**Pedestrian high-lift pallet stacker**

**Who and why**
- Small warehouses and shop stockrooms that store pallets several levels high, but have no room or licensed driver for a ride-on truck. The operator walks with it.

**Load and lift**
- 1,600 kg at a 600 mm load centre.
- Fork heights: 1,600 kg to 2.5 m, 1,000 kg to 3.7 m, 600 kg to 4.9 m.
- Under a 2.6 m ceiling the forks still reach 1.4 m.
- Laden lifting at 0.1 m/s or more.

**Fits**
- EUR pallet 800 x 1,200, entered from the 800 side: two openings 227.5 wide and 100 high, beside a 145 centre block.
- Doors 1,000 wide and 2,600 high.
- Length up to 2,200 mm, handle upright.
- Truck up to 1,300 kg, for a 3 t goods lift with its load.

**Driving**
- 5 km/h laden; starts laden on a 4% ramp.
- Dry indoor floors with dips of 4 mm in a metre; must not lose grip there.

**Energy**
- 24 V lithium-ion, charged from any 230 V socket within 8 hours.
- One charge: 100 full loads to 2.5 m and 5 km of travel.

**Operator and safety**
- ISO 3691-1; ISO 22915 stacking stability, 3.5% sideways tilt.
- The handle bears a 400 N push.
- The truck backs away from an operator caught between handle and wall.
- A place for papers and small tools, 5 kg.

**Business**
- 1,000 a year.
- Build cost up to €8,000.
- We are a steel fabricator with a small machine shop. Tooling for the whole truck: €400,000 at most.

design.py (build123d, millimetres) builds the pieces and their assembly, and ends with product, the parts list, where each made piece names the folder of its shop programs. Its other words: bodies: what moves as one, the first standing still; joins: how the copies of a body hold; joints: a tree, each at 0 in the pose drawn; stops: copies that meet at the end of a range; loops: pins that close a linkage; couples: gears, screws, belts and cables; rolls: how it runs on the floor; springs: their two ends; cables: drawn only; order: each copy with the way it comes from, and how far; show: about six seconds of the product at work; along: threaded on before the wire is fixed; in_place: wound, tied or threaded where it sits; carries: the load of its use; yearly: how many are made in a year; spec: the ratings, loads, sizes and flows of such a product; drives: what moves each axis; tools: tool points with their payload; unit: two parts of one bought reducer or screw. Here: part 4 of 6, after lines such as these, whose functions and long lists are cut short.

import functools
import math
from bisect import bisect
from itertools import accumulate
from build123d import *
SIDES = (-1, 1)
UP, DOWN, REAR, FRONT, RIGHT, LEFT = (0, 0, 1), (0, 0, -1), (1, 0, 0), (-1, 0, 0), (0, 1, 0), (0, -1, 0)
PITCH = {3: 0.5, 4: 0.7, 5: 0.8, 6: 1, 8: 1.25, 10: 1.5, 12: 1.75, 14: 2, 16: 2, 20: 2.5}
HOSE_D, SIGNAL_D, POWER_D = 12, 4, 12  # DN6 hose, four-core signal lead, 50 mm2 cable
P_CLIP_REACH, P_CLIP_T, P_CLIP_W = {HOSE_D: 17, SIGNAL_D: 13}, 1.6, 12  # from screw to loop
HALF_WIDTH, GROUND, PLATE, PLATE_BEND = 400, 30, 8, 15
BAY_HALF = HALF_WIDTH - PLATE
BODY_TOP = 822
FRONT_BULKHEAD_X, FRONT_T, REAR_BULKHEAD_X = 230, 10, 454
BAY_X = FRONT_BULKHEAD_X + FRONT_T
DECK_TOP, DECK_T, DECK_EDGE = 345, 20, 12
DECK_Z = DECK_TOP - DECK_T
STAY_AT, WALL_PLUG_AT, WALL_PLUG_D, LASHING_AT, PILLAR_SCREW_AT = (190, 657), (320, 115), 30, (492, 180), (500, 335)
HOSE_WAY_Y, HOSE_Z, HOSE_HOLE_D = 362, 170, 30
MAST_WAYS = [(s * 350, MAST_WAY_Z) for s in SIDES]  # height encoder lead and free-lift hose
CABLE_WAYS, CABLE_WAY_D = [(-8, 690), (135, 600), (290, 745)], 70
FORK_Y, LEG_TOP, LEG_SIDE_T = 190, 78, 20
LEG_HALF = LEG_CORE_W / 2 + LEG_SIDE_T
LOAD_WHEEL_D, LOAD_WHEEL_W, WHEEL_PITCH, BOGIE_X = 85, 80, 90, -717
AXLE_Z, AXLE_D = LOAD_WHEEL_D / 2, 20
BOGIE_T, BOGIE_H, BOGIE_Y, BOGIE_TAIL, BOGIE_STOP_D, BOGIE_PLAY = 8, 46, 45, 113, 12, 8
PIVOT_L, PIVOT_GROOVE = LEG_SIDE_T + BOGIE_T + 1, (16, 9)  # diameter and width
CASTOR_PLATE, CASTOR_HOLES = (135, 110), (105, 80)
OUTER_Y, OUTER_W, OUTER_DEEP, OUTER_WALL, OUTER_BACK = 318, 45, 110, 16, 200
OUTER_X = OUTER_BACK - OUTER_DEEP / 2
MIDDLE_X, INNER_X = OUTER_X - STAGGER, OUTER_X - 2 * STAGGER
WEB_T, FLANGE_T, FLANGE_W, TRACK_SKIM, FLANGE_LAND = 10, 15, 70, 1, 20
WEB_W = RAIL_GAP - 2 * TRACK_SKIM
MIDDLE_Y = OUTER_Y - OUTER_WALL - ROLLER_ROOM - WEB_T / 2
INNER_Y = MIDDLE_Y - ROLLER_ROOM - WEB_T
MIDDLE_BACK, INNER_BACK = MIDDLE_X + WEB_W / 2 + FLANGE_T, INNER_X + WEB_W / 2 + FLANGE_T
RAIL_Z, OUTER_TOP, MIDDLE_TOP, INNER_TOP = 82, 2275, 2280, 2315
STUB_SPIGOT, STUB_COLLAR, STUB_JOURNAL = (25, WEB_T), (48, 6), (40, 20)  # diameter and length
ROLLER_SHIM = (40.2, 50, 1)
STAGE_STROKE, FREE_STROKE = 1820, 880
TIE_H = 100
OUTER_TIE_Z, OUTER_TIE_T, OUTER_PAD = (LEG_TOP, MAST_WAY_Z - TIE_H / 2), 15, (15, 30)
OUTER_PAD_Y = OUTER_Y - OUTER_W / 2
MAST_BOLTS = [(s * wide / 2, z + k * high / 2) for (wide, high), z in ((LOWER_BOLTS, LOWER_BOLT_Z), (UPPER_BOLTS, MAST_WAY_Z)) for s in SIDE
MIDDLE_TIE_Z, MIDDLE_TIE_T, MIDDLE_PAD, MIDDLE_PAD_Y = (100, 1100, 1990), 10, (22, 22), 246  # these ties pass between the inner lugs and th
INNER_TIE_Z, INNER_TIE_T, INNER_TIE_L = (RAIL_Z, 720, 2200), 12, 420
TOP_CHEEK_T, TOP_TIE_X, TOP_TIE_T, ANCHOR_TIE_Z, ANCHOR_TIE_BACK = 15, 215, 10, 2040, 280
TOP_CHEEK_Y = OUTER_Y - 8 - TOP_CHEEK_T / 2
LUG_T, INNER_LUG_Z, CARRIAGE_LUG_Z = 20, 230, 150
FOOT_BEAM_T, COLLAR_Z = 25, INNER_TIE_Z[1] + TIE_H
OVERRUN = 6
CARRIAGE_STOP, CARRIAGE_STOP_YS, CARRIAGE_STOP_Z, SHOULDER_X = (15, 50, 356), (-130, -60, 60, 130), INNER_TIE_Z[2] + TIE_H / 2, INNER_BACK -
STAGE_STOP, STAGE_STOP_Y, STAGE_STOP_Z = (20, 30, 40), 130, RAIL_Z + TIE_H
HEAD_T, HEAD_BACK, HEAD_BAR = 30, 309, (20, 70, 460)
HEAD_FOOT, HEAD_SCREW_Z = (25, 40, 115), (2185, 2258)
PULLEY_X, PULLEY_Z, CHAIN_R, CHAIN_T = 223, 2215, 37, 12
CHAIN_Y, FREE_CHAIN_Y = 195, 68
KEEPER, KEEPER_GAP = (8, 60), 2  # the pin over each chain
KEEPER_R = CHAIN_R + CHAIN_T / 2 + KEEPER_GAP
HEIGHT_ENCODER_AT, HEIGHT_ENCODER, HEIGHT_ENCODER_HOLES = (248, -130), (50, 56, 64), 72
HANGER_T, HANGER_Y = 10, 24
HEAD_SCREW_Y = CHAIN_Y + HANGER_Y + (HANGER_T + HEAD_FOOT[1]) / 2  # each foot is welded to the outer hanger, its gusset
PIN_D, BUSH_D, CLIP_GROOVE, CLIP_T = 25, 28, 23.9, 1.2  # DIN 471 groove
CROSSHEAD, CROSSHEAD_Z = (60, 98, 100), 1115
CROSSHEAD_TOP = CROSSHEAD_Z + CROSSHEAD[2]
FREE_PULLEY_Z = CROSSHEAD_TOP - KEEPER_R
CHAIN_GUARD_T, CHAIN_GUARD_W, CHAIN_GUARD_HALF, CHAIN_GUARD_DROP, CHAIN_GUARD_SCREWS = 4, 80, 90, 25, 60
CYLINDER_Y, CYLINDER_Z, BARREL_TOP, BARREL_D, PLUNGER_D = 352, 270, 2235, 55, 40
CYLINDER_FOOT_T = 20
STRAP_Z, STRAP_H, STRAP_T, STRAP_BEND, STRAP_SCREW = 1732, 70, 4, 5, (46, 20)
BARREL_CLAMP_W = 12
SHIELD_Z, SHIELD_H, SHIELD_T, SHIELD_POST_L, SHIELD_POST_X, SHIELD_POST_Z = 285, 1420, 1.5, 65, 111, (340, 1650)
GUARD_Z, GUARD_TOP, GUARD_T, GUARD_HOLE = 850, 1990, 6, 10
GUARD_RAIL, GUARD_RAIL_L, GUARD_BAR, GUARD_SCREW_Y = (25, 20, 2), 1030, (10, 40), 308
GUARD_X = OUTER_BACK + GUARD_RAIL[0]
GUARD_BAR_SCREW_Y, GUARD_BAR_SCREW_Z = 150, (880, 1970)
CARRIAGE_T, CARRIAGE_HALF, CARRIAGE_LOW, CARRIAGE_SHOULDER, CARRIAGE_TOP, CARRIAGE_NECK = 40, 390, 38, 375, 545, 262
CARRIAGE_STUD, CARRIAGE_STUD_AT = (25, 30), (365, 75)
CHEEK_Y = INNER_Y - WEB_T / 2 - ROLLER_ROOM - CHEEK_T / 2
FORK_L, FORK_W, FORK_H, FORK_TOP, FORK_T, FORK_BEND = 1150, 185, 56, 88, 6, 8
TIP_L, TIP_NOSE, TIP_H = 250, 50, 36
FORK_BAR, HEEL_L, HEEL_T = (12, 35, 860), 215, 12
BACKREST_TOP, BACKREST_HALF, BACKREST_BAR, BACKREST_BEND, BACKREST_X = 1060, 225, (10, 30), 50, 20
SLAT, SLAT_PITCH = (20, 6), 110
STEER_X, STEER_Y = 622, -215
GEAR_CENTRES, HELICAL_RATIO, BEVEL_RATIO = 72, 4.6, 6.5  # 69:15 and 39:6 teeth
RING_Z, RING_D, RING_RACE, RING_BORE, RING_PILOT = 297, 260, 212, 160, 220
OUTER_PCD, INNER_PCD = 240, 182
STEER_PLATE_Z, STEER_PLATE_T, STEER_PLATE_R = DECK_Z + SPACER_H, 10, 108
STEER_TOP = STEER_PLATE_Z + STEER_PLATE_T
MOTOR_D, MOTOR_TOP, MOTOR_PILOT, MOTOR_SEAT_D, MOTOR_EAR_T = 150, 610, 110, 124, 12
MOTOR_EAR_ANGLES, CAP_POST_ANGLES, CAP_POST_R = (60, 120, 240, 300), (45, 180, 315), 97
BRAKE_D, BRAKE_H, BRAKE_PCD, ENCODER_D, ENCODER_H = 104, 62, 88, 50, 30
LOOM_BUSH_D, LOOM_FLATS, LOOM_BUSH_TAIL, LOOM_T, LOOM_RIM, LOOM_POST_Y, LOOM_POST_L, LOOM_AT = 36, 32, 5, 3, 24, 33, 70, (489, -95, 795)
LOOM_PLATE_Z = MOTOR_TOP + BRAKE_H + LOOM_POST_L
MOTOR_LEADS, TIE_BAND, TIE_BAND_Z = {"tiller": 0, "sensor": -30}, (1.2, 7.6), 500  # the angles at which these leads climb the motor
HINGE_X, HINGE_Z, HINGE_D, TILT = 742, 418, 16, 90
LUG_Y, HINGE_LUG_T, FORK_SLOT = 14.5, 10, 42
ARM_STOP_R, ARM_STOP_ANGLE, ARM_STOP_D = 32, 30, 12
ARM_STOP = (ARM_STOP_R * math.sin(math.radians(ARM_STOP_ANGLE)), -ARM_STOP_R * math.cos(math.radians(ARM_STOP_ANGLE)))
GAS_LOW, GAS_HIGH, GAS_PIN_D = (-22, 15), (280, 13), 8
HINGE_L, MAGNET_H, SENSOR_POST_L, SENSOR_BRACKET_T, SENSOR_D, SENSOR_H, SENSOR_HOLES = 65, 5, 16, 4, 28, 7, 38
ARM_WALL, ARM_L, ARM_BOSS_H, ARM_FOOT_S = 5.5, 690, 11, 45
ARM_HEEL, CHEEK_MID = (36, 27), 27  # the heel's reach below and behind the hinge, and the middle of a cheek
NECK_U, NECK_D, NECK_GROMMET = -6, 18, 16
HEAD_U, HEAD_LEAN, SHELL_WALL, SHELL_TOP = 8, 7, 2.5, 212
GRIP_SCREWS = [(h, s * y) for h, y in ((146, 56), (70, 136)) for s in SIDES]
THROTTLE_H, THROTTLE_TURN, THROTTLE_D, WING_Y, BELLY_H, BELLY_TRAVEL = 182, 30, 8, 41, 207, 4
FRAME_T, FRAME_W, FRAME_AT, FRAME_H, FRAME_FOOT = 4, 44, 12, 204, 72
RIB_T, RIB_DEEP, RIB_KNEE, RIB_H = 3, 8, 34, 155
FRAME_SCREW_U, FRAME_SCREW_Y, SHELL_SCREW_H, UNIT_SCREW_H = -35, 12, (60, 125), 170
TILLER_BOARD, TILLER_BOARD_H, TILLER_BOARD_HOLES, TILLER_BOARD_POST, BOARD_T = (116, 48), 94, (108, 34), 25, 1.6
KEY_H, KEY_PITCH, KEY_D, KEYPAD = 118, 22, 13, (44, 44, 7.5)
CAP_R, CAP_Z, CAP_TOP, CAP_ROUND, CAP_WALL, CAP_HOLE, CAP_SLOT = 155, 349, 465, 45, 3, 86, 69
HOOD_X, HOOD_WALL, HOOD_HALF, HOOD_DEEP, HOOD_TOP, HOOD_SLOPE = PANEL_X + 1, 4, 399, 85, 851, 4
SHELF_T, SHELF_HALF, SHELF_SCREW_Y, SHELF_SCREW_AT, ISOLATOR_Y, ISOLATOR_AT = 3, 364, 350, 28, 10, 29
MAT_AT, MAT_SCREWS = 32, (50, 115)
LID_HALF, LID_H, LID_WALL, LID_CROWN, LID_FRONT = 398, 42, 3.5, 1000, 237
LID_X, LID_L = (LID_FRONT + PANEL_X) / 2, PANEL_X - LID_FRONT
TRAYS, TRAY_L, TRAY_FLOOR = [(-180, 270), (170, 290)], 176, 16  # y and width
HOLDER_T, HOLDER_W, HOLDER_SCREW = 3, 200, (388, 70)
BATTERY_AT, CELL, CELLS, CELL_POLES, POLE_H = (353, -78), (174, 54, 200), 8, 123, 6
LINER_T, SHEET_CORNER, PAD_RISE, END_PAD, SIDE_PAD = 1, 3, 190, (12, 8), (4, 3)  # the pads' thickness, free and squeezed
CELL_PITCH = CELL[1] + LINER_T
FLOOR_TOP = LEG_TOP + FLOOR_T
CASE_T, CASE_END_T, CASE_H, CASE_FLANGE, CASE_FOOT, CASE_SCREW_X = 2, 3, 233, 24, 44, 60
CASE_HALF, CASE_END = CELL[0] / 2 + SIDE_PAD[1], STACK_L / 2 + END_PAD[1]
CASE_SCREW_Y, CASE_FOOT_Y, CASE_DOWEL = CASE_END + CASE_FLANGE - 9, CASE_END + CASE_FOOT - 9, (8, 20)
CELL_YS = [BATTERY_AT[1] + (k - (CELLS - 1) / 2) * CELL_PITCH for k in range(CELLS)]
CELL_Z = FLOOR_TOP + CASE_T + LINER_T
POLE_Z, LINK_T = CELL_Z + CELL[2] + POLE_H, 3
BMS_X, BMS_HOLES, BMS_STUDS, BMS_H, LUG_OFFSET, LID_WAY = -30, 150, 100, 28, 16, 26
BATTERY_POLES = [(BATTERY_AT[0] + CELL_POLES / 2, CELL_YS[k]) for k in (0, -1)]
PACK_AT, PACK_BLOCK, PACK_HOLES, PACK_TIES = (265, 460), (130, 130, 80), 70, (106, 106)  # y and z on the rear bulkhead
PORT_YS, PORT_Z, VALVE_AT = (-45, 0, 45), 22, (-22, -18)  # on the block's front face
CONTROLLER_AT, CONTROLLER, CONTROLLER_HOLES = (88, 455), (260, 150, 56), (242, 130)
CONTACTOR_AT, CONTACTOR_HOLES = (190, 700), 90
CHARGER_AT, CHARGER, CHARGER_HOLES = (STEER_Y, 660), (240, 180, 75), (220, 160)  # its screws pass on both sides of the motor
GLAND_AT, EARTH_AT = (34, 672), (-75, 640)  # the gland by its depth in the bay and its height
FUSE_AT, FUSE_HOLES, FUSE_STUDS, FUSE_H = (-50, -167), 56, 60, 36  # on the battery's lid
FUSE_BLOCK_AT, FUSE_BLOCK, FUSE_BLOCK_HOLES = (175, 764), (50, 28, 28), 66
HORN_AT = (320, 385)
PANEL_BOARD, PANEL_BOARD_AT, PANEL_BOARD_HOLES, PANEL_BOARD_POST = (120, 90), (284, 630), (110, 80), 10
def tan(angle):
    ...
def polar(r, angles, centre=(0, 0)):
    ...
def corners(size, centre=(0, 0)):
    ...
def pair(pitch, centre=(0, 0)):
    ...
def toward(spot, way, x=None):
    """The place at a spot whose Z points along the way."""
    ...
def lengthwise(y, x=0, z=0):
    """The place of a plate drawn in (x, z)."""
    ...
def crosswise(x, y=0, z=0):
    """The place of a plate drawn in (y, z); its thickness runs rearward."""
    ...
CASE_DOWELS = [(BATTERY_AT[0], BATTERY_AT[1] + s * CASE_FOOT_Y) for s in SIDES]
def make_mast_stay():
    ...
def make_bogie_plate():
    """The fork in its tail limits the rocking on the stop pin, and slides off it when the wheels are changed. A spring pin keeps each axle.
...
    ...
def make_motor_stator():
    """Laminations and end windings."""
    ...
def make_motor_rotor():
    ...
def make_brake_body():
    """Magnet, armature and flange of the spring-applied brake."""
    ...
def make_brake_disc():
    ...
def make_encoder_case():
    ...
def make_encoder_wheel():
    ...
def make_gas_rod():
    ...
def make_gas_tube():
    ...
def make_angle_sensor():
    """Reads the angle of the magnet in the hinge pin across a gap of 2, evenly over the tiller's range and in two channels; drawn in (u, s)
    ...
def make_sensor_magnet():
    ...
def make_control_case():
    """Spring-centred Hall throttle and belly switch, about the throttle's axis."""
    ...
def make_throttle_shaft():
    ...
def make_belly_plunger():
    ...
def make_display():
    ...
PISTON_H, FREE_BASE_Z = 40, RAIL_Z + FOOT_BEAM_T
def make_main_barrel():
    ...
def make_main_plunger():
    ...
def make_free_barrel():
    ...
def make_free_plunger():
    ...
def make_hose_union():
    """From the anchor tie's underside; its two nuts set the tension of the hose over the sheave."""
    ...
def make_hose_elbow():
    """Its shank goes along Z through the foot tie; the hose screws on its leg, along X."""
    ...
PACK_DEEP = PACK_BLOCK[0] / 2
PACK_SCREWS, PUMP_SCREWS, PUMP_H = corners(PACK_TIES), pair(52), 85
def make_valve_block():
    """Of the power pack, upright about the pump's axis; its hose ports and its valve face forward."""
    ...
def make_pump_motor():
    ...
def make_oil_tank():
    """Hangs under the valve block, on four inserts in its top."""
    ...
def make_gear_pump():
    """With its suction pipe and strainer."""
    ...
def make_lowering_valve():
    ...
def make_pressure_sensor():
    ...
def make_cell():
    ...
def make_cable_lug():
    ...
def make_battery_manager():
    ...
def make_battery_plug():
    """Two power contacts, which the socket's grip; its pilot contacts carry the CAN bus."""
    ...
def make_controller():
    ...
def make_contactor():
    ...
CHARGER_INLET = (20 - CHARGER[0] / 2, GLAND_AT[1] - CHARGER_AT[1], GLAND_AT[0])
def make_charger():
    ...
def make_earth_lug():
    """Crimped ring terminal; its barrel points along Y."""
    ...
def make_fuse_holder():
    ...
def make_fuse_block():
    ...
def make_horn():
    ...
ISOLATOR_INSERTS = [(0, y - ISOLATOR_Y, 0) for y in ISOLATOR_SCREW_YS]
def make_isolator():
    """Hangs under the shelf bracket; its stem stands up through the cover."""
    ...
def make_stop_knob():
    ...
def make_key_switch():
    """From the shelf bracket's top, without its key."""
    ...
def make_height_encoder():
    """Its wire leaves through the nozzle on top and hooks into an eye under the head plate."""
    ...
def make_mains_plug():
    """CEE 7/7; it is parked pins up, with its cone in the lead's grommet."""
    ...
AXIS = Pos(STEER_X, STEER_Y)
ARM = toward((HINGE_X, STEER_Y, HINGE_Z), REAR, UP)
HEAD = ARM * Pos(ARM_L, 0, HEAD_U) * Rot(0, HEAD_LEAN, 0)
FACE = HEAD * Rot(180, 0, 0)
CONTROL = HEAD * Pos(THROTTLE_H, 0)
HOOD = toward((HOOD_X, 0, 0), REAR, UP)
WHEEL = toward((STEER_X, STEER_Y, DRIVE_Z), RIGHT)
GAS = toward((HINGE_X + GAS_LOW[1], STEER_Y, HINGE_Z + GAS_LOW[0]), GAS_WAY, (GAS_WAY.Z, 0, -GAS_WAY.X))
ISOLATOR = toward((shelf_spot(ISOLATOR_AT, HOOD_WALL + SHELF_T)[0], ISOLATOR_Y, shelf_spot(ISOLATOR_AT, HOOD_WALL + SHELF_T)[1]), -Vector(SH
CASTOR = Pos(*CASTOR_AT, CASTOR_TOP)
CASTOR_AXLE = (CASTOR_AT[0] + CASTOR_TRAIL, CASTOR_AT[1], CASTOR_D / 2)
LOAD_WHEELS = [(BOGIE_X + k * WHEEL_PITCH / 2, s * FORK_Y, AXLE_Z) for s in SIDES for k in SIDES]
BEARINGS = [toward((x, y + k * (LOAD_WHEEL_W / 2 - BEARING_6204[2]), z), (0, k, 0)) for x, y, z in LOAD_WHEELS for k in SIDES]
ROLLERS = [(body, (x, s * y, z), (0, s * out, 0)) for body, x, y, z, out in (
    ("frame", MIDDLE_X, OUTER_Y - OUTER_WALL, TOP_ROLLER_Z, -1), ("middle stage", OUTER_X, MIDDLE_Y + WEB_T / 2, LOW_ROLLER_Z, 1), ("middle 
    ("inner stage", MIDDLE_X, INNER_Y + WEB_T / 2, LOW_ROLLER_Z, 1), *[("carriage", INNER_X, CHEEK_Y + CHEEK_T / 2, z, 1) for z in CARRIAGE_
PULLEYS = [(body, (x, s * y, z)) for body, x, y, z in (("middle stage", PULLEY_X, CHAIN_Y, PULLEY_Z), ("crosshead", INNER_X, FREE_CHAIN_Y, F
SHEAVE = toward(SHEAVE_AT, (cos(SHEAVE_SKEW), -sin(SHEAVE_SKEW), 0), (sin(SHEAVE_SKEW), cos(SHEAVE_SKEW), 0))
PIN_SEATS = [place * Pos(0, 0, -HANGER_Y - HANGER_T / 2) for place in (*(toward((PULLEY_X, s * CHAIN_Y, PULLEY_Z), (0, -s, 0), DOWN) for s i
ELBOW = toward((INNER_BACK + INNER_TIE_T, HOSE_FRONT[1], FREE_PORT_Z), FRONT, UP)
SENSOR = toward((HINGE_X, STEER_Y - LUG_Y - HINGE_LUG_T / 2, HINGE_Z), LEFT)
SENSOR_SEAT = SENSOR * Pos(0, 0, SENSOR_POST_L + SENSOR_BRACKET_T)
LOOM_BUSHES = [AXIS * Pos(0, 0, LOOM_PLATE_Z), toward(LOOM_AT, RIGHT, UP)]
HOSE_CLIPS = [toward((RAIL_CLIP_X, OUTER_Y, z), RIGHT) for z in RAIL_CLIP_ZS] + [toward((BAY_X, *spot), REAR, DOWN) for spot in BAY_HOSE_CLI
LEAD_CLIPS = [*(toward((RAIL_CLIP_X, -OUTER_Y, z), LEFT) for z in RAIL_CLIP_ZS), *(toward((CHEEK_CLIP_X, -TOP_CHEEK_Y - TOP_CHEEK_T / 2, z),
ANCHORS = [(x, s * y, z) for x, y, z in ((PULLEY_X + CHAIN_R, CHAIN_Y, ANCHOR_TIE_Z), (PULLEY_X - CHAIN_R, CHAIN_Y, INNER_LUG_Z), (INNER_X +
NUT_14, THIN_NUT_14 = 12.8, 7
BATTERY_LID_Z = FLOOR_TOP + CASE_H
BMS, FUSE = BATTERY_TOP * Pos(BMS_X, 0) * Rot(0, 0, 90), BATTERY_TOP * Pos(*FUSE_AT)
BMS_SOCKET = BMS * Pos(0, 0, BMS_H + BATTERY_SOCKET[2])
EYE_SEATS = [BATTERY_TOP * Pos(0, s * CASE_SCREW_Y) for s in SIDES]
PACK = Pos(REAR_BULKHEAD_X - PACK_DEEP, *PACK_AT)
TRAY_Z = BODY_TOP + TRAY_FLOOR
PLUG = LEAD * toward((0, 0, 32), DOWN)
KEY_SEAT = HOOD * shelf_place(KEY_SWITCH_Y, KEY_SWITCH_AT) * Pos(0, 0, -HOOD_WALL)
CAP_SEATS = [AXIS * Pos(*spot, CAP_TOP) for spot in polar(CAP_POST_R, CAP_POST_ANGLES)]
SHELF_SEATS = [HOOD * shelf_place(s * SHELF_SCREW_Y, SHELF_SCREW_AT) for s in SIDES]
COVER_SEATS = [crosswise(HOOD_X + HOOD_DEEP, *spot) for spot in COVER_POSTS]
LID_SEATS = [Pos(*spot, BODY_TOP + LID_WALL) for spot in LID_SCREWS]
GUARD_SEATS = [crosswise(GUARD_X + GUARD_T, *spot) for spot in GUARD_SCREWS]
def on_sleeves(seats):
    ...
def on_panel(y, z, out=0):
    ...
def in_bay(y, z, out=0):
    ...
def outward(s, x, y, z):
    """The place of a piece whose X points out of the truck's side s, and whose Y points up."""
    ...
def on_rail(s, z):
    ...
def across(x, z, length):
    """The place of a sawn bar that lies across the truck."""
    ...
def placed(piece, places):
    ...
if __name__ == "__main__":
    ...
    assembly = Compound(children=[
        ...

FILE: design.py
        *placed(make_button_screw(6, 6), [toward((PILLAR_SCREW_AT[0], s * HALF_WIDTH, PILLAR_SCREW_AT[1]), (0, s, 0)) for s in SIDES]),  # Pillar screw
        *placed(ring(17, 30, 3), [toward((LASHING_AT[0], s * HALF_WIDTH, LASHING_AT[1]), (0, s, 0)) for s in SIDES]),  # Lashing washer
        *placed(make_hex_bolt(16, 25), [toward((LASHING_AT[0], s * (HALF_WIDTH + 3), LASHING_AT[1]), (0, s, 0)) for s in SIDES]),  # Lashing bolt
        *placed(make_nut(16, 8), [toward((LASHING_AT[0], s * BAY_HALF, LASHING_AT[1]), (0, -s, 0)) for s in SIDES]),  # Lashing nut
        *placed(make_grommet(HOSE_HOLE_D, FRONT_T), [crosswise(FRONT_BULKHEAD_X, *spot) for spot in [*pair(2 * HOSE_WAY_Y, (0, HOSE_Z)), *MAST_WAYS]]),  # Hose grommet
        *placed(make_grommet(CABLE_WAY_D, PLATE), [crosswise(REAR_BULKHEAD_X, *spot) for spot in CABLE_WAYS]),  # Cable grommet
        *placed(make_p_clip(HOSE_D), HOSE_CLIPS),  # Hose clip
        *placed(make_p_clip(SIGNAL_D), LEAD_CLIPS),  # Lead clip
        *placed(make_button_screw(5, 10), [place * Pos(0, 0, P_CLIP_T) for place in HOSE_CLIPS + LEAD_CLIPS]),  # Clip screw

        *placed(make_bogie_plate(), [lengthwise(s * FORK_Y + k * BOGIE_Y, BOGIE_X, AXLE_Z) for s in SIDES for k in SIDES]),  # Bogie plate
        *placed(make_wheel_axle(), [toward((x, y - AXLE_L / 2, z), RIGHT) for x, y, z in LOAD_WHEELS]),  # Wheel axle
        *placed(make_spring_pin(), [Pos(x, y + k * BOGIE_Y, z) for x, y, z in LOAD_WHEELS for k in SIDES]),  # Axle pin
        *placed(make_wheel_spacer(), [toward(spot, RIGHT) for spot in LOAD_WHEELS]),  # Wheel spacer
        *placed(make_load_wheel(), [toward(spot, RIGHT) for spot in LOAD_WHEELS]),  # Load wheel
        *placed(ring(20, 28.6, 14), BEARINGS),  # Wheel bearing inner
        *placed(ring(28.7, 47, 14), BEARINGS),  # Wheel bearing outer
        *placed(ring(20.1, 28, 1, 14), BEARINGS),  # Wheel shim
        *placed(make_bogie_pivot(), [toward((BOGIE_X, s * FORK_Y + k * LEG_HALF, AXLE_Z), (0, -k, 0)) for s in SIDES for k in SIDES]),  # Bogie pivot
        *placed(make_set_screw(8, 25), [Pos(BOGIE_X, s * FORK_Y + k * (LEG_HALF - LEG_SIDE_T / 2), AXLE_Z + PIVOT_GROOVE[0] / 2 + 25) for s in SIDES for k in SIDES]),  # Pivot screw
        *placed(make_dowel(BOGIE_STOP_D, 2 * LEG_HALF), [toward((BOGIE_X + BOGIE_TAIL, s * FORK_Y - LEG_HALF, AXLE_Z), RIGHT) for s in SIDES]),  # Bogie stop
        CASTOR * make_castor_plate(),  # Castor plate-1
        CASTOR * make_castor_fork(),  # Castor fork-1
        toward(CASTOR_AXLE, RIGHT) * make_castor_wheel(),  # Castor wheel-1
        *placed(make_cap_screw(10, 25), [CASTOR * toward((*spot, -8), DOWN) for spot in corners(CASTOR_HOLES)]),  # Castor screw

        AXIS * make_gearbox_housing(),  # Gearbox housing-1
        WHEEL * make_gearbox_output(),  # Gearbox output-1
        AXIS * Pos(0, GEAR_CENTRES) * make_gearbox_layshaft(),  # Gearbox layshaft-1
        AXIS * make_gearbox_pinion(),  # Gearbox pinion-1
        *placed(ring(30.05, 62, 17), [WHEEL * Pos(0, 0, y) for y in TAPER_YS]),  # Gearbox taper bearing
        *placed(ring(20.05, 47, 14), [AXIS * Pos(0, GEAR_CENTRES, z) for z in LAY_BEARING_ZS]),  # Gearbox ball bearing
        WHEEL * Pos(0, 0, 37) * ring(30.05, 52, 7),  # Gearbox seal-1
        *placed(ring(BEARING_6205[0] + 0.05, *BEARING_6205[1:]), [AXIS * Pos(0, 0, z) for z in PINION_BEARING_ZS]),  # Pinion bearing
        AXIS * Pos(0, 0, PINION_SEAL_Z) * ring(BEARING_6205[0] + 0.05, BEARING_6205[1], 7),  # Pinion seal-1
        WHEEL * make_drive_wheel(),  # Drive wheel-1
        *placed(make_cap_screw(10, 25), [WHEEL * toward((*spot, WHEEL_WEB[0]), DOWN) for spot in WHEEL_SCREWS]),  # Wheel screw
        AXIS * Pos(0, 0, RING_Z) * make_ring_outer(),  # Ball ring outer-1
        AXIS * Pos(0, 0, RING_Z) * make_ring_inner(),  # Ball ring inner-1
        *placed(make_cap_screw(8, 40), [AXIS * Pos(*spot, DECK_TOP) for spot in polar(OUTER_PCD / 2, range(0, 360, 45))]),  # Deck screw
        AXIS * Pos(0, 0, DECK_Z) * make_steering_spacer(),  # Steering spacer-1
        AXIS * Pos(0, 0, STEER_PLATE_Z) * make_steering_plate(),  # Steering plate-1
        *placed(make_hinge_lug(), [lengthwise(STEER_Y + s * LUG_Y, HINGE_X, HINGE_Z) for s in SIDES]),  # Hinge lug
        *placed(make_hinge_bush(), [toward((HINGE_X, STEER_Y + s * (LUG_Y + HINGE_LUG_T / 2), HINGE_Z), (0, s, 0)) for s in SIDES]),  # Hinge bush
        *placed(make_cap_screw(8, 85), [AXIS * Pos(*spot, STEER_TOP) for spot in polar(INNER_PCD / 2, INNER_BOLT_ANGLES)]),  # Ring screw
        AXIS * Pos(0, 0, STEER_TOP) * make_motor_housing(),  # Motor housing-1
        AXIS * Pos(0, 0, STEER_TOP) * make_motor_stator(),  # Motor stator-1
        AXIS * Pos(0, 0, STEER_TOP) * make_motor_rotor(),  # Motor rotor-1
        *placed(ring(20.05, 47, 14), [AXIS * Pos(0, 0, z) for z in (STEER_TOP + 6, MOTOR_TOP - 20)]),  # Motor bearing
        *placed(make_cap_screw(8, 20), [AXIS * Pos(*spot, STEER_TOP + MOTOR_EAR_T) for spot in polar(INNER_PCD / 2, MOTOR_EAR_ANGLES)]),  # Motor screw
        AXIS * Pos(0, 0, MOTOR_TOP) * make_brake_body(),  # Brake body-1
        AXIS * Pos(0, 0, MOTOR_TOP) * make_brake_disc(),  # Brake disc-1
        *placed(make_cap_screw(5, 70), [AXIS * Pos(*spot, MOTOR_TOP + BRAKE_H) for spot in polar(BRAKE_PCD / 2, (0, 120, 240))]),  # Brake screw
        AXIS * Pos(0, 0, MOTOR_TOP + BRAKE_H) * make_encoder_case(),  # Encoder case-1
        AXIS * Pos(0, 0, MOTOR_TOP + BRAKE_H) * make_encoder_wheel(),  # Encoder wheel-1
        *placed(make_cap_screw(4, 12), [AXIS * Pos(*spot, MOTOR_TOP + BRAKE_H + 4) for spot in polar(32, (60, 240))]),  # Encoder screw
        *placed(make_hex_spacer(6, LOOM_POST_L), [AXIS * Pos(*spot, MOTOR_TOP + BRAKE_H) for spot in LOOM_POSTS]),  # Loom post
        AXIS * Pos(0, 0, LOOM_PLATE_Z) * make_loom_plate(),  # Loom plate-1
        *placed(make_button_screw(6, 12), [AXIS * Pos(*spot, LOOM_PLATE_Z + LOOM_T) for spot in LOOM_POSTS]),  # Loom screw
        *placed(make_loom_bush(), LOOM_BUSHES),  # Loom bush
        AXIS * Pos(0, 0, TIE_BAND_Z) * make_cable_tie(),  # Cable tie-1
        *placed(make_hex_spacer(4, SENSOR_POST_L), [SENSOR * Pos(*spot) for spot in SENSOR_POSTS]),  # Sensor post
        SENSOR * Pos(0, 0, SENSOR_POST_L) * make_sensor_bracket(),  # Sensor bracket-1
        SENSOR_SEAT * make_angle_sensor(),  # Angle sensor-1
        *placed(make_button_screw(4, 8), [SENSOR_SEAT * Pos(*spot, 4) for spot in SENSOR_SCREWS] + [SENSOR_SEAT * Pos(*spot) for spot in SENSOR_POSTS]),  # Sensor screw
        *placed(make_hex_spacer(6, CAP_TOP - CAP_WALL - STEER_TOP), [AXIS * Pos(*spot, STEER_TOP) for spot in polar(CAP_POST_R, CAP_POST_ANGLES)]),  # Cap post
        AXIS * Pos(0, 0, CAP_Z) * make_steering_cap(),  # Steering cap-1
        *placed(make_sleeve(6, CAP_WALL), CAP_SEATS),  # Cap sleeve
        *placed(make_button_screw(6, 12), on_sleeves(CAP_SEATS)),  # Cap screw

        ARM * make_tiller_arm(),  # Tiller arm-1
        toward((HINGE_X, STEER_Y - HINGE_L / 2, HINGE_Z), RIGHT) * make_hinge_pin(),  # Hinge pin-1
        toward((HINGE_X, STEER_Y - HINGE_L / 2, HINGE_Z), LEFT) * make_sensor_magnet(),  # Sensor magnet-1
        ARM * Pos(0, -CHEEK_MID, HINGE_D / 2 + 16) * make_set_screw(5, 16),  # Hinge screw-1
        ARM * toward((ARM_STOP[0], -32.5, ARM_STOP[1]), RIGHT) * make_dowel(ARM_STOP_D, 65),  # Tiller stop-1
        ARM * toward((GAS_LOW[0], -17.5, GAS_LOW[1]), RIGHT) * make_dowel(GAS_PIN_D, 35),  # Lower spring pin-1
        ARM * toward((GAS_HIGH[0], -30, GAS_HIGH[1]), RIGHT) * make_dowel(GAS_PIN_D, 60),  # Upper spring pin-1
        GAS * make_gas_rod(),  # Gas spring rod-1
        GAS * make_gas_tube(),  # Gas spring tube-1
        lengthwise(STEER_Y, HINGE_X + HEAD_U, HINGE_Z + ARM_L) * make_head_frame(),  # Head frame-1
        *placed(make_head_rib(), [lengthwise(STEER_Y + s * (FRAME_W + RIB_T) / 2, HINGE_X + HEAD_U, HINGE_Z + ARM_L) for s in SIDES]),  # Head rib
        Pos(HINGE_X + NECK_U, STEER_Y, HINGE_Z + ARM_L) * make_grommet(NECK_GROMMET, FRAME_T, 0.9, ARM_WALL + 1, SIGNAL_D),  # Neck grommet-1
        *placed(make_cap_screw(6, 12), [Pos(HINGE_X + HEAD_U + FRAME_SCREW_U, STEER_Y + s * FRAME_SCREW_Y, HINGE_Z + ARM_L + FRAME_T) for s in SIDES]),  # Frame screw
        CONTROL * make_control_case(),  # Control case-1
        CONTROL * make_throttle_shaft(),  # Throttle shaft-1
        CONTROL * toward((0, 0, 0), REAR) * make_belly_plunger(),  # Belly plunger-1
        *placed(make_button_screw(4, 12), [HEAD * Pos(UNIT_SCREW_H, s * FRAME_SCREW_Y, FRAME_AT + FRAME_T) for s in SIDES]),  # Control screw
        *placed(make_hex_spacer(3, TILLER_BOARD_POST), [FACE * Pos(*spot, -FRAME_AT) for spot in corners(TILLER_BOARD_HOLES, (TILLER_BOARD_H, 0))]),  # Tiller board post
        FACE * Pos(TILLER_BOARD_H, 0, BOARD_DEEP) * make_tiller_board(),  # Tiller board-1
        *placed(make_button_screw(3, 6), [FACE * Pos(*spot, BOARD_DEEP + BOARD_T) for spot in corners(TILLER_BOARD_HOLES, (TILLER_BOARD_H, 0))]),  # Tiller board screw
        FACE * Pos(KEY_H, 0, BOARD_DEEP + BOARD_T) * make_keypad(),  # Keypad-1
        FACE * make_front_shell(),  # Front shell-1
        HEAD * make_rear_shell(),  # Rear shell-1
        FACE * display_place() * make_display(),  # Display-1
        FACE * display_place() * toward((0, 0, -SHELL_WALL), DOWN) * make_nut(16, 8),  # Display nut-1
        *placed(make_button_screw(4, 8), [HEAD * Pos(h, 0, FRAME_AT + FRAME_T + 3) for h in SHELL_SCREW_H]),  # Shell screw
        *placed(make_tapping_screw(3.5, 13), [HEAD * Pos(*spot, 3) for spot in GRIP_SCREWS]),  # Grip screw
        *placed(make_throttle_wing(), [CONTROL * toward((0, s * WING_Y, 0), (0, s, 0), DOWN) for s in SIDES]),  # Throttle wing
        HEAD * toward((BELLY_H, 0, 0), REAR) * make_belly_button(),  # Belly button-1

        Pos(OUTER_X, -OUTER_Y, RAIL_Z) * make_left_rail(),  # Left rail-1
        Pos(OUTER_X, OUTER_Y, RAIL_Z) * Rot(0, 0, 180) * make_right_rail(),  # Right rail-1
        *placed(make_outer_pad(), [Pos(OUTER_BACK + OUTER_PAD[0] / 2, s * OUTER_PAD_Y, z) for z in OUTER_TIE_Z for s in SIDES]),  # Outer pad
        Pos(OUTER_BACK + OUTER_PAD[0], 0, OUTER_TIE_Z[0]) * make_outer_tie(),  # Outer tie-1
        crosswise(OUTER_BACK + OUTER_PAD[0]) * make_upper_tie(),  # Upper tie-1
        *placed(make_top_cheek(), [lengthwise(s * TOP_CHEEK_Y, OUTER_BACK, ANCHOR_TIE_Z) for s in SIDES]),  # Top cheek
        Pos(GUARD_X - TOP_TIE_T, 0, TOP_TIE_Z) * make_top_tie(),  # Top tie-1
        Pos(0, 0, ANCHOR_TIE_Z) * make_anchor_tie(),  # Anchor tie-1
        *placed(make_cylinder_foot(), [on_rail(s, CYLINDER_Z - CYLINDER_FOOT_T) for s in SIDES]),  # Cylinder foot
        *placed(make_middle_web(), [lengthwise(s * MIDDLE_Y, MIDDLE_X, RAIL_Z) for s in SIDES]),  # Middle web
        outward(1, MIDDLE_X - (WEB_W + FLANGE_T) / 2, MIDDLE_Y, RAIL_Z) * make_middle_front_flange(),  # Middle front flange-1
        outward(-1, MIDDLE_X - (WEB_W + FLANGE_T) / 2, MIDDLE_Y, RAIL_Z) * make_left_middle_front_flange(),  # Left middle front flange-1
        outward(1, MIDDLE_BACK - FLANGE_T / 2, MIDDLE_Y, RAIL_Z) * make_middle_rear_flange(),  # Middle rear flange-1
        outward(-1, MIDDLE_BACK - FLANGE_T / 2, MIDDLE_Y, RAIL_Z) * make_left_middle_rear_flange(),  # Left middle rear flange-1
        *placed(make_middle_pad(), [Pos(MIDDLE_BACK + MIDDLE_PAD[0] / 2, s * MIDDLE_PAD_Y, z) for z in MIDDLE_TIE_Z for s in SIDES]),  # Middle pad
        *placed(make_middle_tie(), [across(MIDDLE_BACK + MIDDLE_PAD[0] + MIDDLE_TIE_T / 2, z + TIE_H / 2, MIDDLE_TIE_L) for z in MIDDLE_TIE_Z]),  # Middle tie
        *placed(make_inner_web(), [lengthwise(s * INNER_Y, INNER_X, RAIL_Z) for s in SIDES]),  # Inner web
        *placed(make_inner_front_flange(), [crosswise(INNER_X - (WEB_W + FLANGE_T) / 2, s * INNER_Y, RAIL_Z) for s in SIDES]),  # Inner front flange
        outward(1, INNER_BACK - FLANGE_T / 2, INNER_Y, RAIL_Z) * make_inner_rear_flange(),  # Inner rear flange-1
        outward(-1, INNER_BACK - FLANGE_T / 2, INNER_Y, RAIL_Z) * make_left_inner_rear_flange(),  # Left inner rear flange-1
        Pos(INNER_BACK, 0, INNER_TIE_Z[0] + TIE_H / 2) * make_inner_foot_tie(),  # Inner foot tie-1
        across(INNER_BACK + INNER_TIE_T / 2, INNER_TIE_Z[1] + TIE_H / 2, INNER_TIE_L) * make_inner_tie(),  # Inner tie-1
        Pos(INNER_BACK, 0, CARRIAGE_STOP_Z) * make_inner_top_tie(),  # Inner top tie-1
        Pos(INNER_BACK - CARRIAGE_STOP[0], 0, CARRIAGE_STOP_Z) * make_carriage_stop(),  # Carriage stop-1
        *placed(make_cap_screw(10, 25), [toward((INNER_BACK - CARRIAGE_STOP[0], y, CARRIAGE_STOP_Z), FRONT) for y in CARRIAGE_STOP_YS]),  # Stop screw
        *placed(make_stage_stop(), [Pos(INNER_BACK + INNER_TIE_T + STAGE_STOP[0] / 2, s * STAGE_STOP_Y, STAGE_STOP_Z - STAGE_STOP[2]) for s in SIDES]
                + [Pos(MIDDLE_BACK + MIDDLE_PAD[0] - STAGE_STOP[0] / 2, s * STAGE_STOP_Y, STAGE_STOP_Z + STAGE_STROKE + OVERRUN) for s in SIDES]),  # Stage stop
        Pos(INNER_X, 0, RAIL_Z) * make_foot_beam(),  # Foot beam-1
        Pos(INNER_X, 0, COLLAR_Z) * make_cylinder_collar(),  # Cylinder collar-1
        *placed(make_inner_lug(), [Pos(INNER_BACK, s * CHAIN_Y, INNER_LUG_Z) for s in SIDES]),  # Inner lug
        *placed(make_roller_stub(), [toward(spot, way) for _, spot, way in ROLLERS]),  # Roller stub
        *placed(ring(*ROLLER_SHIM, STUB_COLLAR[1]), [toward(spot, way) for _, spot, way in ROLLERS]),  # Roller shim
        *placed(make_roller_hub(), [toward(spot, way) for _, spot, way in ROLLERS]),  # Roller hub
        *placed(make_roller_ring(), [toward(spot, way) for _, spot, way in ROLLERS]),  # Roller ring

        Pos(0, 0, MIDDLE_TOP) * make_head_plate(),  # Head plate-1
        across(HEAD_BAR_X + HEAD_BAR[0] / 2, MIDDLE_TOP - HEAD_BAR[1] / 2, HEAD_BAR[2]) * make_head_bar(),  # Head bar-1
        *placed(make_head_foot(), [Pos(MIDDLE_BACK, s * HEAD_SCREW_Y, MIDDLE_TOP) for s in SIDES]),  # Head foot
        *placed(make_pulley_hanger(), [lengthwise(s * CHAIN_Y + k * HANGER_Y, PULLEY_X, PULLEY_Z) for s in SIDES for k in SIDES]),  # Pulley hanger
        *placed(make_dowel(*KEEPER), [toward((PULLEY_X, s * CHAIN_Y - KEEPER[1] / 2, PULLEY_Z + KEEPER_R + KEEPER[0] / 2), RIGHT) for s in SIDES]),  # Chain keeper
        *placed(make_sheave_hanger(), [SHEAVE * Pos(0, 0, k * HANGER_Y) for k in SIDES]),  # Sheave hanger
        SHEAVE * make_hose_sheave(),  # Hose sheave-1
        *placed(ring(13, 24, 2.5), [crosswise(MIDDLE_BACK + HEAD_FOOT[0], s * HEAD_SCREW_Y, z) for s in SIDES for z in HEAD_SCREW_Z]),  # Head washer
        *placed(make_cap_screw(12, 40), [crosswise(MIDDLE_BACK + HEAD_FOOT[0] + 2.5, s * HEAD_SCREW_Y, z) for s in SIDES for z in HEAD_SCREW_Z]),  # Head screw
        *placed(make_pulley(), [toward(spot, RIGHT) for _, spot in PULLEYS]),  # Pulley
        *placed(ring(PIN_D + 0.02, BUSH_D + 0.02, 30, -15), [toward(spot, RIGHT) for _, spot in PULLEYS]),  # Pulley bush
        *placed(make_pulley_pin(), PIN_SEATS),  # Pulley pin
        *placed(make_circlip(), [seat * Pos(0, 0, PIN_GRIP + 0.05) for seat in PIN_SEATS] + [toward((INNER_X, s * (AXLE_GRIP + 0.05), FREE_PULLEY_Z), (0, s, 0), DOWN) for s in SIDES]),  # Circlip
        *placed(make_main_barrel(), [Pos(OUTER_X, s * CYLINDER_Y, CYLINDER_Z) for s in SIDES]),  # Main barrel
        *placed(make_main_plunger(), [Pos(OUTER_X, s * CYLINDER_Y, CYLINDER_Z) for s in SIDES]),  # Main plunger
        *placed(make_nut(20, 10), [toward((OUTER_X, s * CYLINDER_Y, CYLINDER_Z - CYLINDER_FOOT_T), DOWN, RIGHT) for s in SIDES]),  # Cylinder nut
        *placed(make_cap_screw(12, 45), [Pos(OUTER_X, s * CYLINDER_Y, MIDDLE_TOP + HEAD_T) for s in SIDES]),  # Plunger screw
        *placed(make_cylinder_strap(), [on_rail(s, STRAP_Z) for s in SIDES]),  # Cylinder strap
        *placed(make_cap_screw(6, 12), [toward((OUTER_X + u, s * (OUTER_Y + STRAP_T), z), (0, s, 0)) for s in SIDES for u, z in STRAP_SCREWS]),  # Strap screw
        *placed(make_barrel_clamp(), [Pos(OUTER_X, s * CYLINDER_Y, z) for s in SIDES for z in (STRAP_Z - BARREL_CLAMP_W - 2, STRAP_Z + STRAP_H + 2)]),  # Barrel clamp
        *placed(make_hex_spacer(6, SHIELD_POST_L), [toward((SHIELD_POST_X, s * OUTER_Y, z), (0, s, 0), UP) for s in SIDES for z in SHIELD_POST_Z]),  # Shield post
        *placed(make_cylinder_shield(), [Pos(0, s * OUTER_Y, SHIELD_Z + SHIELD_H / 2) * Rot(90 - 90 * s, 0, 0) for s in SIDES]),  # Cylinder shield
        *placed(make_button_screw(6, 12), [toward((SHIELD_POST_X, s * (OUTER_Y + SHIELD_POST_L + SHIELD_T), z), (0, s, 0)) for s in SIDES for z in SHIELD_POST_Z]),  # Shield screw
        Pos(INNER_X, 0, FREE_BASE_Z) * make_free_barrel(),  # Free barrel-1
        Pos(INNER_X, 0, FREE_BASE_Z) * make_free_plunger(),  # Free plunger-1
        toward((INNER_X, 0, RAIL_Z), DOWN) * make_cap_screw(16, 45),  # Barrel screw-1
        Pos(INNER_X, 0, CROSSHEAD_Z) * make_crosshead(),  # Crosshead-1
        toward((INNER_X, 0, FREE_PULLEY_Z), RIGHT) * make_crosshead_axle(),  # Crosshead axle-1
        crosswise(INNER_X, 0, CROSSHEAD_TOP) * make_chain_guard(),  # Chain guard-1
        *placed(make_cap_screw(8, 16), [Pos(INNER_X, s * CHAIN_GUARD_SCREWS / 2, CROSSHEAD_TOP + CHAIN_GUARD_T) for s in SIDES]),  # Chain guard screw
        Pos(*HOSE_REAR, ANCHOR_TIE_Z) * make_hose_union(),  # Hose union-1
        ELBOW * make_hose_elbow(),  # Hose elbow-1
        *placed(make_nut(14, THIN_NUT_14), [*(Pos(*HOSE_REAR, ANCHOR_TIE_Z + z) for z in (LUG_T, -THIN_NUT_14)), ELBOW * Pos(0, 0, INNER_TIE_T)]),  # Union nut
        *placed(make_chain_anchor(), [Pos(spot) for spot in ANCHORS]),  # Chain anchor
        *placed(make_nut(14, NUT_14), [Pos(x, y, z + LUG_T) * Rot(0, 0, 90) for x, y, z in ANCHORS]),  # Lock nut
        *placed(make_nut(14, NUT_14), [Pos(x, y, z - NUT_14) * Rot(0, 0, 90) for x, y, z in ANCHORS]),  # Anchor nut
        *placed(make_guard_rail(), [Pos(OUTER_BACK + GUARD_RAIL[0] / 2, s * GUARD_SCREW_Y, GUARD_Z) for s in SIDES]),  # Guard rail
        Pos(GUARD_X - GUARD_BAR[0], 0, GUARD_BAR_SCREW_Z[0]) * make_guard_bar(),  # Guard bar-1
        crosswise(GUARD_X, 0, GUARD_Z) * make_mast_guard(),  # Mast guard-1
        *placed(make_sleeve(6, GUARD_T), GUARD_SEATS),  # Guard sleeve
        *placed(make_button_screw(6, 40), on_sleeves(GUARD_SEATS[:6])),  # Guard screw
        *placed(make_button_screw(6, 16), on_sleeves(GUARD_SEATS[6:])),  # Guard bar screw
        Pos(*HEIGHT_ENCODER_AT, ANCHOR_TIE_Z + LUG_T) * make_height_encoder(),  # Height encoder-1
        *placed(make_cap_screw(4, 12), [Pos(*spot, ANCHOR_TIE_Z + LUG_T + 3) for spot in HEIGHT_SCREWS]),  # Height screw
        toward((*HEIGHT_ENCODER_AT, MIDDLE_TOP), DOWN) * make_eye_bolt(),  # Wire eye-1
        *placed(ring(13, 24, 2.5), [crosswise(BAY_X, *spot) for spot in MAST_BOLTS]),  # Mast washer
        *placed(make_hex_bolt(12, 25), [crosswise(BAY_X + 2.5, *spot) for spot in MAST_BOLTS]),  # Mast bolt
        *placed(make_mast_stay(), [toward((STAY_AT[0], s * OUTER_Y, STAY_AT[1]), (0, s, 0)) for s in SIDES]),  # Mast stay
        *placed(make_cap_screw(8, 95), [toward((STAY_AT[0], s * HALF_WIDTH, STAY_AT[1]), (0, s, 0)) for s in SIDES]),  # Stay screw

        crosswise(0) * make_carriage_plate(),  # Carriage plate-1
        *placed(make_carriage_cheek(), [lengthwise(s * CHEEK_Y) for s in SIDES]),  # Carriage cheek
        *placed(make_carriage_lug(), [Pos(CARRIAGE_T, s * FREE_CHAIN_Y, CARRIAGE_LUG_Z) for s in SIDES]),  # Carriage lug
        *placed(make_carriage_stud(), [crosswise(CARRIAGE_T, s * CARRIAGE_STUD_AT[0], CARRIAGE_STUD_AT[1]) for s in SIDES]),  # Carriage stud
        *placed(make_fork(), [toward((0, s * FORK_Y, FORK_TOP), FRONT, LEFT) for s in SIDES]),  # Fork
        *placed(make_fork_tip(), [Pos(TIP_L - FORK_L, s * FORK_Y, FORK_TOP) * Rot(0, 0, 180) for s in SIDES]),  # Fork tip
        *placed(make_fork_bar(), [toward((0, s * FORK_Y + k * (FORK_W / 2 - FORK_T - FORK_BAR[0] / 2), FORK_TOP - FORK_H + FORK_BAR[1] / 2), FRONT) for s in SIDES for k in SIDES]),  # Fork bar
        *placed(make_heel_plate(), [lengthwise(s * FORK_Y - (FORK_W + HEEL_T) / 2, 0, FORK_TOP - FORK_H) for s in SIDES]),  # Heel plate
        *placed(make_right_heel_plate(), [lengthwise(s * FORK_Y + (FORK_W + HEEL_T) / 2, 0, FORK_TOP - FORK_H) for s in SIDES]),  # Right heel plate
        crosswise(BACKREST_X, 0, CARRIAGE_TOP) * make_backrest_hoop(),  # Backrest hoop-1
        *placed(make_backrest_slat(), [Pos(BACKREST_X, k * SLAT_PITCH, CARRIAGE_TOP) for k in (-1, 0, 1)]),  # Backrest slat

        *placed(make_battery_side(), [Pos(*BATTERY_AT, FLOOR_TOP) * Rot(0, 0, a) * lengthwise(0) for a in (0, 180)]),  # Battery side
        *placed(make_battery_end(), [Pos(0, BATTERY_AT[1]) * outward(s, BATTERY_AT[0], CASE_END, FLOOR_TOP) for s in SIDES]),  # Battery end
        *placed(make_clinch_nut(5), [toward((*spot, BATTERY_LID_Z - CASE_END_T), DOWN) for spot in corners((CASE_SCREW_X, 2 * CASE_SCREW_Y), BATTERY_AT)]),  # Case nut
        *placed(make_clinch_nut(6), [seat * toward((0, 0, -2 * CASE_END_T), DOWN) for seat in EYE_SEATS]),  # Eye nut
        Pos(*BATTERY_AT, CELL_Z - LINER_T) * make_case_liner(),  # Case liner-1
        *placed(make_end_pad(), [toward((BATTERY_AT[0], BATTERY_AT[1] + s * CASE_END, CELL_Z + CELL[2] / 2), (0, -s, 0)) for s in SIDES]),  # End pad
        *placed(make_side_pad(), [toward((BATTERY_AT[0] + s * CASE_HALF, BATTERY_AT[1], CELL_Z + CELL[2] / 2), (-s, 0, 0)) for s in SIDES]),  # Side pad
        *placed(make_cell(), [Pos(BATTERY_AT[0], y, CELL_Z) for y in CELL_YS]),  # Cell
        *placed(make_cell_separator(), [toward((BATTERY_AT[0], y + CELL[1] / 2, CELL_Z + CELL[2] / 2), RIGHT) for y in CELL_YS[:-1]]),  # Cell separator
        *placed(make_cell_link(), [Pos(BATTERY_AT[0] - (-1) ** k * CELL_POLES / 2, y + CELL_PITCH / 2, POLE_Z) * Rot(0, 0, 90) for k, y in enumerate(CELL_YS[:-1])]),  # Cell link
        *placed(make_cable_lug(), [Pos(*spot, POLE_Z) for spot in BATTERY_POLES]),  # Cable lug
        *placed(make_cap_screw(6, 10), [Pos(*spot, POLE_Z + LINK_T) for y in CELL_YS for spot in pair(CELL_POLES, (BATTERY_AT[0], y))]),  # Pole screw
        Pos(*BATTERY_AT, BATTERY_LID_Z - PAD_H) * make_cell_pad(),  # Cell pad-1
        Pos(*BATTERY_AT, BATTERY_LID_Z) * make_battery_lid(),  # Battery lid-1
        *placed(make_grommet(LID_WAY, CASE_END_T), [Pos(x - LUG_OFFSET, y, BATTERY_LID_Z) for x, y in BATTERY_POLES]),  # Lid grommet
        *placed(make_button_screw(5, 10), [Pos(*spot, BATTERY_LID_Z + CASE_END_T) for spot in corners((CASE_SCREW_X, 2 * CASE_SCREW_Y), BATTERY_AT)]),  # Lid screw
        *placed(make_clinch_nut(5), [BMS * toward((*spot, -CASE_END_T), DOWN) for spot in pair(BMS_HOLES)]),  # Manager nut
        BMS * make_battery_manager(),  # Battery manager-1
        *placed(make_button_screw(5, 10), [BMS * Pos(*spot, 3) for spot in pair(BMS_HOLES)]),  # Manager screw
        BMS_SOCKET * make_battery_plug(),  # Battery plug-1
        *placed(make_clinch_nut(5), [FUSE * toward((*spot, -CASE_END_T), DOWN) for spot in pair(FUSE_HOLES)]),  # Fuse nut
        FUSE * make_fuse_holder(),  # Main fuse-1
        *placed(make_cap_screw(5, 12), [FUSE * Pos(*spot, 4) for spot in pair(FUSE_HOLES)] + [on_panel(*spot, 4) for spot in pair(FUSE_BLOCK_HOLES, FUSE_BLOCK_AT)]),  # Fuse screw
        *placed(make_eye_bolt(), EYE_SEATS),  # Lifting eye
        *placed(make_dowel(*CASE_DOWEL), [Pos(*spot, LEG_TOP) for spot in CASE_DOWELS]),  # Battery dowel
        *placed(make_cap_screw(8, 12), [Pos(*spot, FLOOR_TOP + CASE_END_T) for spot in corners((2 * CASE_SCREW_X, 2 * CASE_FOOT_Y), BATTERY_AT)]),  # Battery screw
        PACK * make_valve_block(),  # Valve block-1
        PACK * Pos(0, 0, PACK_BLOCK[2] / 2) * make_pump_motor(),  # Pump motor-1
        PACK * Pos(0, 0, -PACK_BLOCK[2] / 2) * make_gear_pump(),  # Gear pump-1
        PACK * Pos(0, 0, -PACK_BLOCK[2] / 2) * make_oil_tank(),  # Oil tank-1
        PACK * toward((-PACK_DEEP, *VALVE_AT), FRONT) * make_lowering_valve(),  # Lowering valve-1
        PACK * toward((0, PACK_BLOCK[1] / 2, 0), RIGHT) * make_pressure_sensor(),  # Pressure sensor-1
        *placed(make_cap_screw(6, 100), [PACK * toward((*spot, -PACK_BLOCK[2] / 2 - PUMP_H), DOWN) for spot in PUMP_SCREWS]),  # Pump screw
        *placed(make_cap_screw(6, 100), [PACK * Pos(*spot, PACK_BLOCK[2] / 2 + 10) for spot in PACK_SCREWS]),  # Tank screw
        *placed(make_cap_screw(10, 25), [on_panel(*spot) for spot in pair(PACK_HOLES, PACK_AT)]),  # Pack screw
        in_bay(*CHARGER_AT) * make_charger(),  # Charger-1
        *placed(make_cap_screw(6, 16), [on_panel(*spot) for spot in corners(CHARGER_HOLES, CHARGER_AT)]),  # Charger screw
        in_bay(*CHARGER_AT) * toward(CHARGER_INLET, FRONT) * make_gland(),  # Charger gland-1
        on_panel(*EARTH_AT) * ring(5.3, 10, 1),  # Earth washer-1
        on_panel(*EARTH_AT, 1) * make_earth_lug(),  # Earth lug-1
        on_panel(*EARTH_AT, 2) * make_cap_screw(5, 8),  # Earth screw-1
        on_panel(*FUSE_BLOCK_AT) * make_fuse_block(),  # Fuse block-1
        on_panel(*CONTROLLER_AT) * make_controller(),  # Controller-1
        *placed(make_cap_screw(6, 16), [on_panel(*spot, 8) for spot in corners(CONTROLLER_HOLES, CONTROLLER_AT)]),  # Controller screw
        on_panel(*CONTACTOR_AT) * make_contactor(),  # Contactor-1
        *placed(make_cap_screw(5, 10), [on_panel(*spot, 2) for spot in pair(CONTACTOR_HOLES, CONTACTOR_AT)]),  # Contactor screw
        on_panel(*HORN_AT) * make_horn(),  # Horn-1
        on_panel(*HORN_AT, 2) * make_cap_screw(6, 10),  # Horn screw-1
        *placed(make_hex_spacer(3, PANEL_BOARD_POST), [on_panel(*spot) for spot in corners(PANEL_BOARD_HOLES, PANEL_BOARD_AT)]),  # Board post
        on_panel(*PANEL_BOARD_AT, PANEL_BOARD_POST) * make_distribution_board(),  # Distribution board-1
        *placed(make_button_screw(3, 6), [on_panel(*spot, PANEL_BOARD_POST + BOARD_T) for spot in corners(PANEL_BOARD_HOLES, PANEL_BOARD_AT)]),  # Board screw
        ISOLATOR * make_isolator(),  # Isolator-1
        *placed(make_countersunk_screw(4, 12), [ISOLATOR * Pos(x, y, SHELF_T - 0.2) for x, y, _ in ISOLATOR_INSERTS]),  # Isolator screw
        ISOLATOR * Pos(0, 0, 18) * make_stop_knob(),  # Stop knob-1
        KEY_SEAT * make_key_switch(),  # Key switch-1
        KEY_SEAT * toward((0, 0, -SHELF_T), DOWN) * make_nut(16, 8),  # Key nut-1

        HOOD * make_motor_cover(),  # Motor cover-1
        HOOD * mat_place(0) * make_cover_mat(),  # Cover mat-1
        *placed(make_button_screw(5, 16), [HOOD * mat_place(at) * Pos(0, 0, 4) for at in MAT_SCREWS]),  # Mat screw
        *placed(make_nylon_insert_nut(), [HOOD * mat_place(at) * toward((0, 0, -HOOD_WALL), DOWN) for at in MAT_SCREWS]),  # Mat nut
        *placed(make_sleeve(6, HOOD_WALL), SHELF_SEATS),  # Shelf sleeve
        *placed(make_button_screw(6, 12), on_sleeves(SHELF_SEATS)),  # Shelf screw
        *placed(make_sleeve(8, HOOD_WALL), COVER_SEATS),  # Cover sleeve
        *placed(make_button_screw(8, 16), on_sleeves(COVER_SEATS)),  # Cover screw
        Pos(LID_X, 0, BODY_TOP) * make_top_cover(),  # Top cover-1
        *placed(make_sleeve(6, LID_WALL), LID_SEATS),  # Top cover sleeve
        *placed(make_button_screw(6, 12), on_sleeves(LID_SEATS)),  # Top cover screw
        lengthwise(TRAYS[0][0], 0, TRAY_Z) * make_document_holder(),  # Document holder-1
        *placed(make_clinch_nut(5), [Pos(*spot, TRAY_Z + HOLDER_T) for spot in HOLDER_SCREWS]),  # Holder nut
        *placed(make_button_screw(5, 10), [toward((*spot, TRAY_Z - LID_WALL), DOWN) for spot in HOLDER_SCREWS]),  # Holder screw
        PLUG * make_mains_plug(),  # Mains plug-1
    ])


# ---------------------------------------------------------------- product


def one(name, *numbers):
    return [f"{name}-{n}" for n in numbers or (1,)]


def every(name, count):
    return one(name, *range(1, count + 1))


def made(material, finish, *names):
    return {name: {"folder": name.lower().replace(" ", "_"), "material": material, "finish": finish} for name in names}


def standard(article, *names, **more):
    return {name: {"bought": article, **more} for name in names}


def bought(article, finish, material, grams, *threads, **more):
    return {"bought": article, "finish": finish, "material": material, "grams": grams, **({"threads": [t for group in threads for t in group]} if threads else {}), **more}


def threads(m, depth, spots, way, male=False, pitch=None):
    return [{"male": male, "d": m, "pitch": pitch or PITCH[m], "from": list(Vector(spot)), "to": list(Vector(spot) + Vector(way) * depth)} for spot in spots]


def spacer(m, length, grams):
    return bought(f"hexagon spacer M{m}x{length}, male and female", "zinc steel", "steel", grams, threads(m, SPACER_STUD[m], [(0, 0, 0)], DOWN, True), threads(m, 2.5 * m, [(0, 0, length)], DOWN))


def sleeve(m, t):
    return bought(f"flanged spacer sleeve for M{m}, {t} long", "blackened steel", "steel", 2)


def joined(how, firsts, seconds):
    """Joins copy by copy; the shorter list is spread evenly over the longer."""
    count = max(len(firsts), len(seconds))
    return [[firsts[k * len(firsts) // count], seconds[k * len(seconds) // count], how] for k in range(count)]


def welded(firsts, seconds):
    return joined("weld", firsts, seconds)


def put(copies, way=UP, travel=100):
    return [{"put": list(copies), "from": list(Vector(way)), "travel": travel}]


def via(copies, *moves):
    return [{"put": list(copies), "path": [list(Vector(move)) for move in moves]}]


def in_turn(copies, way=UP, travel=100):
    return [step for copy in copies for step in put([copy], way, travel)]


def from_sides(copies, travel=100, out=1):
    """The first half of the copies comes from the left and the rest from the right; from within if out is -1."""
    half = len(copies) // 2
    return put(copies[:half], (0, -out, 0), travel) + put(copies[half:], (0, out, 0), travel)


def by_turns(copies, travel=100, out=1):
    """The same for copies that stand left and right by turns."""
    return from_sides(copies[0::2] + copies[1::2], travel, out)


def first(copies):
    return [{"put": list(copies)}]


def group(name, *steps):
    return [{"group": name, "steps": [step for some in steps for step in some]}]


def direction(place, way=UP):
    return (place * Pos(way)).position - place.position


def spot_on(place, *spot):
    return tuple((place * Pos(*spot)).position)


def rollers(*numbers):
    """Shims these mast rollers and presses them on their stubs."""
    return [step for n in numbers for copies in (one("Roller shim", n), one("Roller hub", n) + one("Roller ring", n)) for step in put(copies, ROLLERS[n - 1][2], 40)]


def stubs(*numbers):
    return [step for n in numbers for step in put(one("Roller stub", n), ROLLERS[n - 1][2], 40)]


def anchors(*numbers):
    return [step for n in numbers for step in group(f"anchor {n}", first(one("Chain anchor", n)), put(one("Lock nut", n), DOWN, 70)) + put([f"@anchor {n}"], UP, 45) + put(one("Anchor nut", n), DOWN, 22)]


def pulley(n):
    return group(f"pulley {n}", first(one("Pulley", n)), put(one("Pulley bush", n), RIGHT, 40))


def load_wheel(n):
    rings = lambda k: one("Wheel bearing outer", k) + one("Wheel bearing inner", k)
    return group(f"load wheel {n}", first(one("Load wheel", n)), put(rings(2 * n - 1), LEFT, 20), put(one("Wheel spacer", n), RIGHT, 70), put(rings(2 * n), RIGHT, 20))


def bogie(n):
    a, b = 2 * n - 1, 2 * n
    return load_wheel(a) + load_wheel(b) + group(
        f"bogie {n}", first(one("Bogie plate", a)), put(one("Wheel axle", a, b), RIGHT, 20), put(one("Axle pin", 2 * a - 1, 2 * b - 1), UP, 50), put(one("Wheel shim", 2 * a - 1, 2 * b - 1), RIGHT),
        in_turn([f"@load wheel {a}", f"@load wheel {b}"], RIGHT), put(one("Wheel shim", 2 * a, 2 * b), RIGHT, 20), put(one("Bogie plate", b), RIGHT, 20), put(one("Axle pin", 2 * a, 2 * b), UP, 50))


def fork(n):
    return group(f"fork {n}", first(one("Fork", n)), put(one("Fork bar", 2 * n - 1, 2 * n), DOWN, 60), put(one("Fork tip", n), FRONT, 30))


def flanges(stage, side):
    """The left and the right copy."""
    name = f"{stage} {side} flange"
    return every(name, 2) if name == "Inner front flange" else one(f"Left {name.lower()}") + one(name)


def rail(stage, n):
    return group(f"{stage} rail {n}", first(one(f"{stage} web", n)), put([flanges(stage, "front")[n - 1]], FRONT, 30), put([flanges(stage, "rear")[n - 1]], REAR, 30))


def clips(name, numbers, way):
    """These P-clips, and then their screws."""
    before = len(HOSE_CLIPS) * (name == "Lead clip")
    return put(one(name, *numbers), way, 20) + put(one("Clip screw", *(before + n for n in numbers)), way, 20)


def run(d, finish, *route):
    """A cable from corner to corner, bent at each to 3.5 diameters; a name among the corners is the body that carries those after it."""
    body, points = "frame", []
    for item in route:
        if isinstance(item, str):
            body = item
        else:
            points.append((body, Vector(item)))
    ways = [(b[1] - a[1]).normalized() for a, b in zip(points, points[1:])]
    through = [[points[0][0], list(points[0][1]), list(ways[0])]]
    for (body, corner), a, b in zip(points[1:], ways, ways[1:]):
        reach = max(3.5 * d * tan(a.get_angle(b) / 2), d)
        through += [[body, list(corner - a * reach), list(a)], [body, list(corner + b * reach), list(b)]]
    return {"d": d, "finish": finish, "through": through + [[points[-1][0], list(points[-1][1]), list(ways[-1])]]}


def spliced(lead, *more):
    """One cable from several stretches: runs, or lists of points."""
    return {**lead, "through": lead["through"] + [point for part in more for point in (part["through"] if isinstance(part, dict) else part)]}
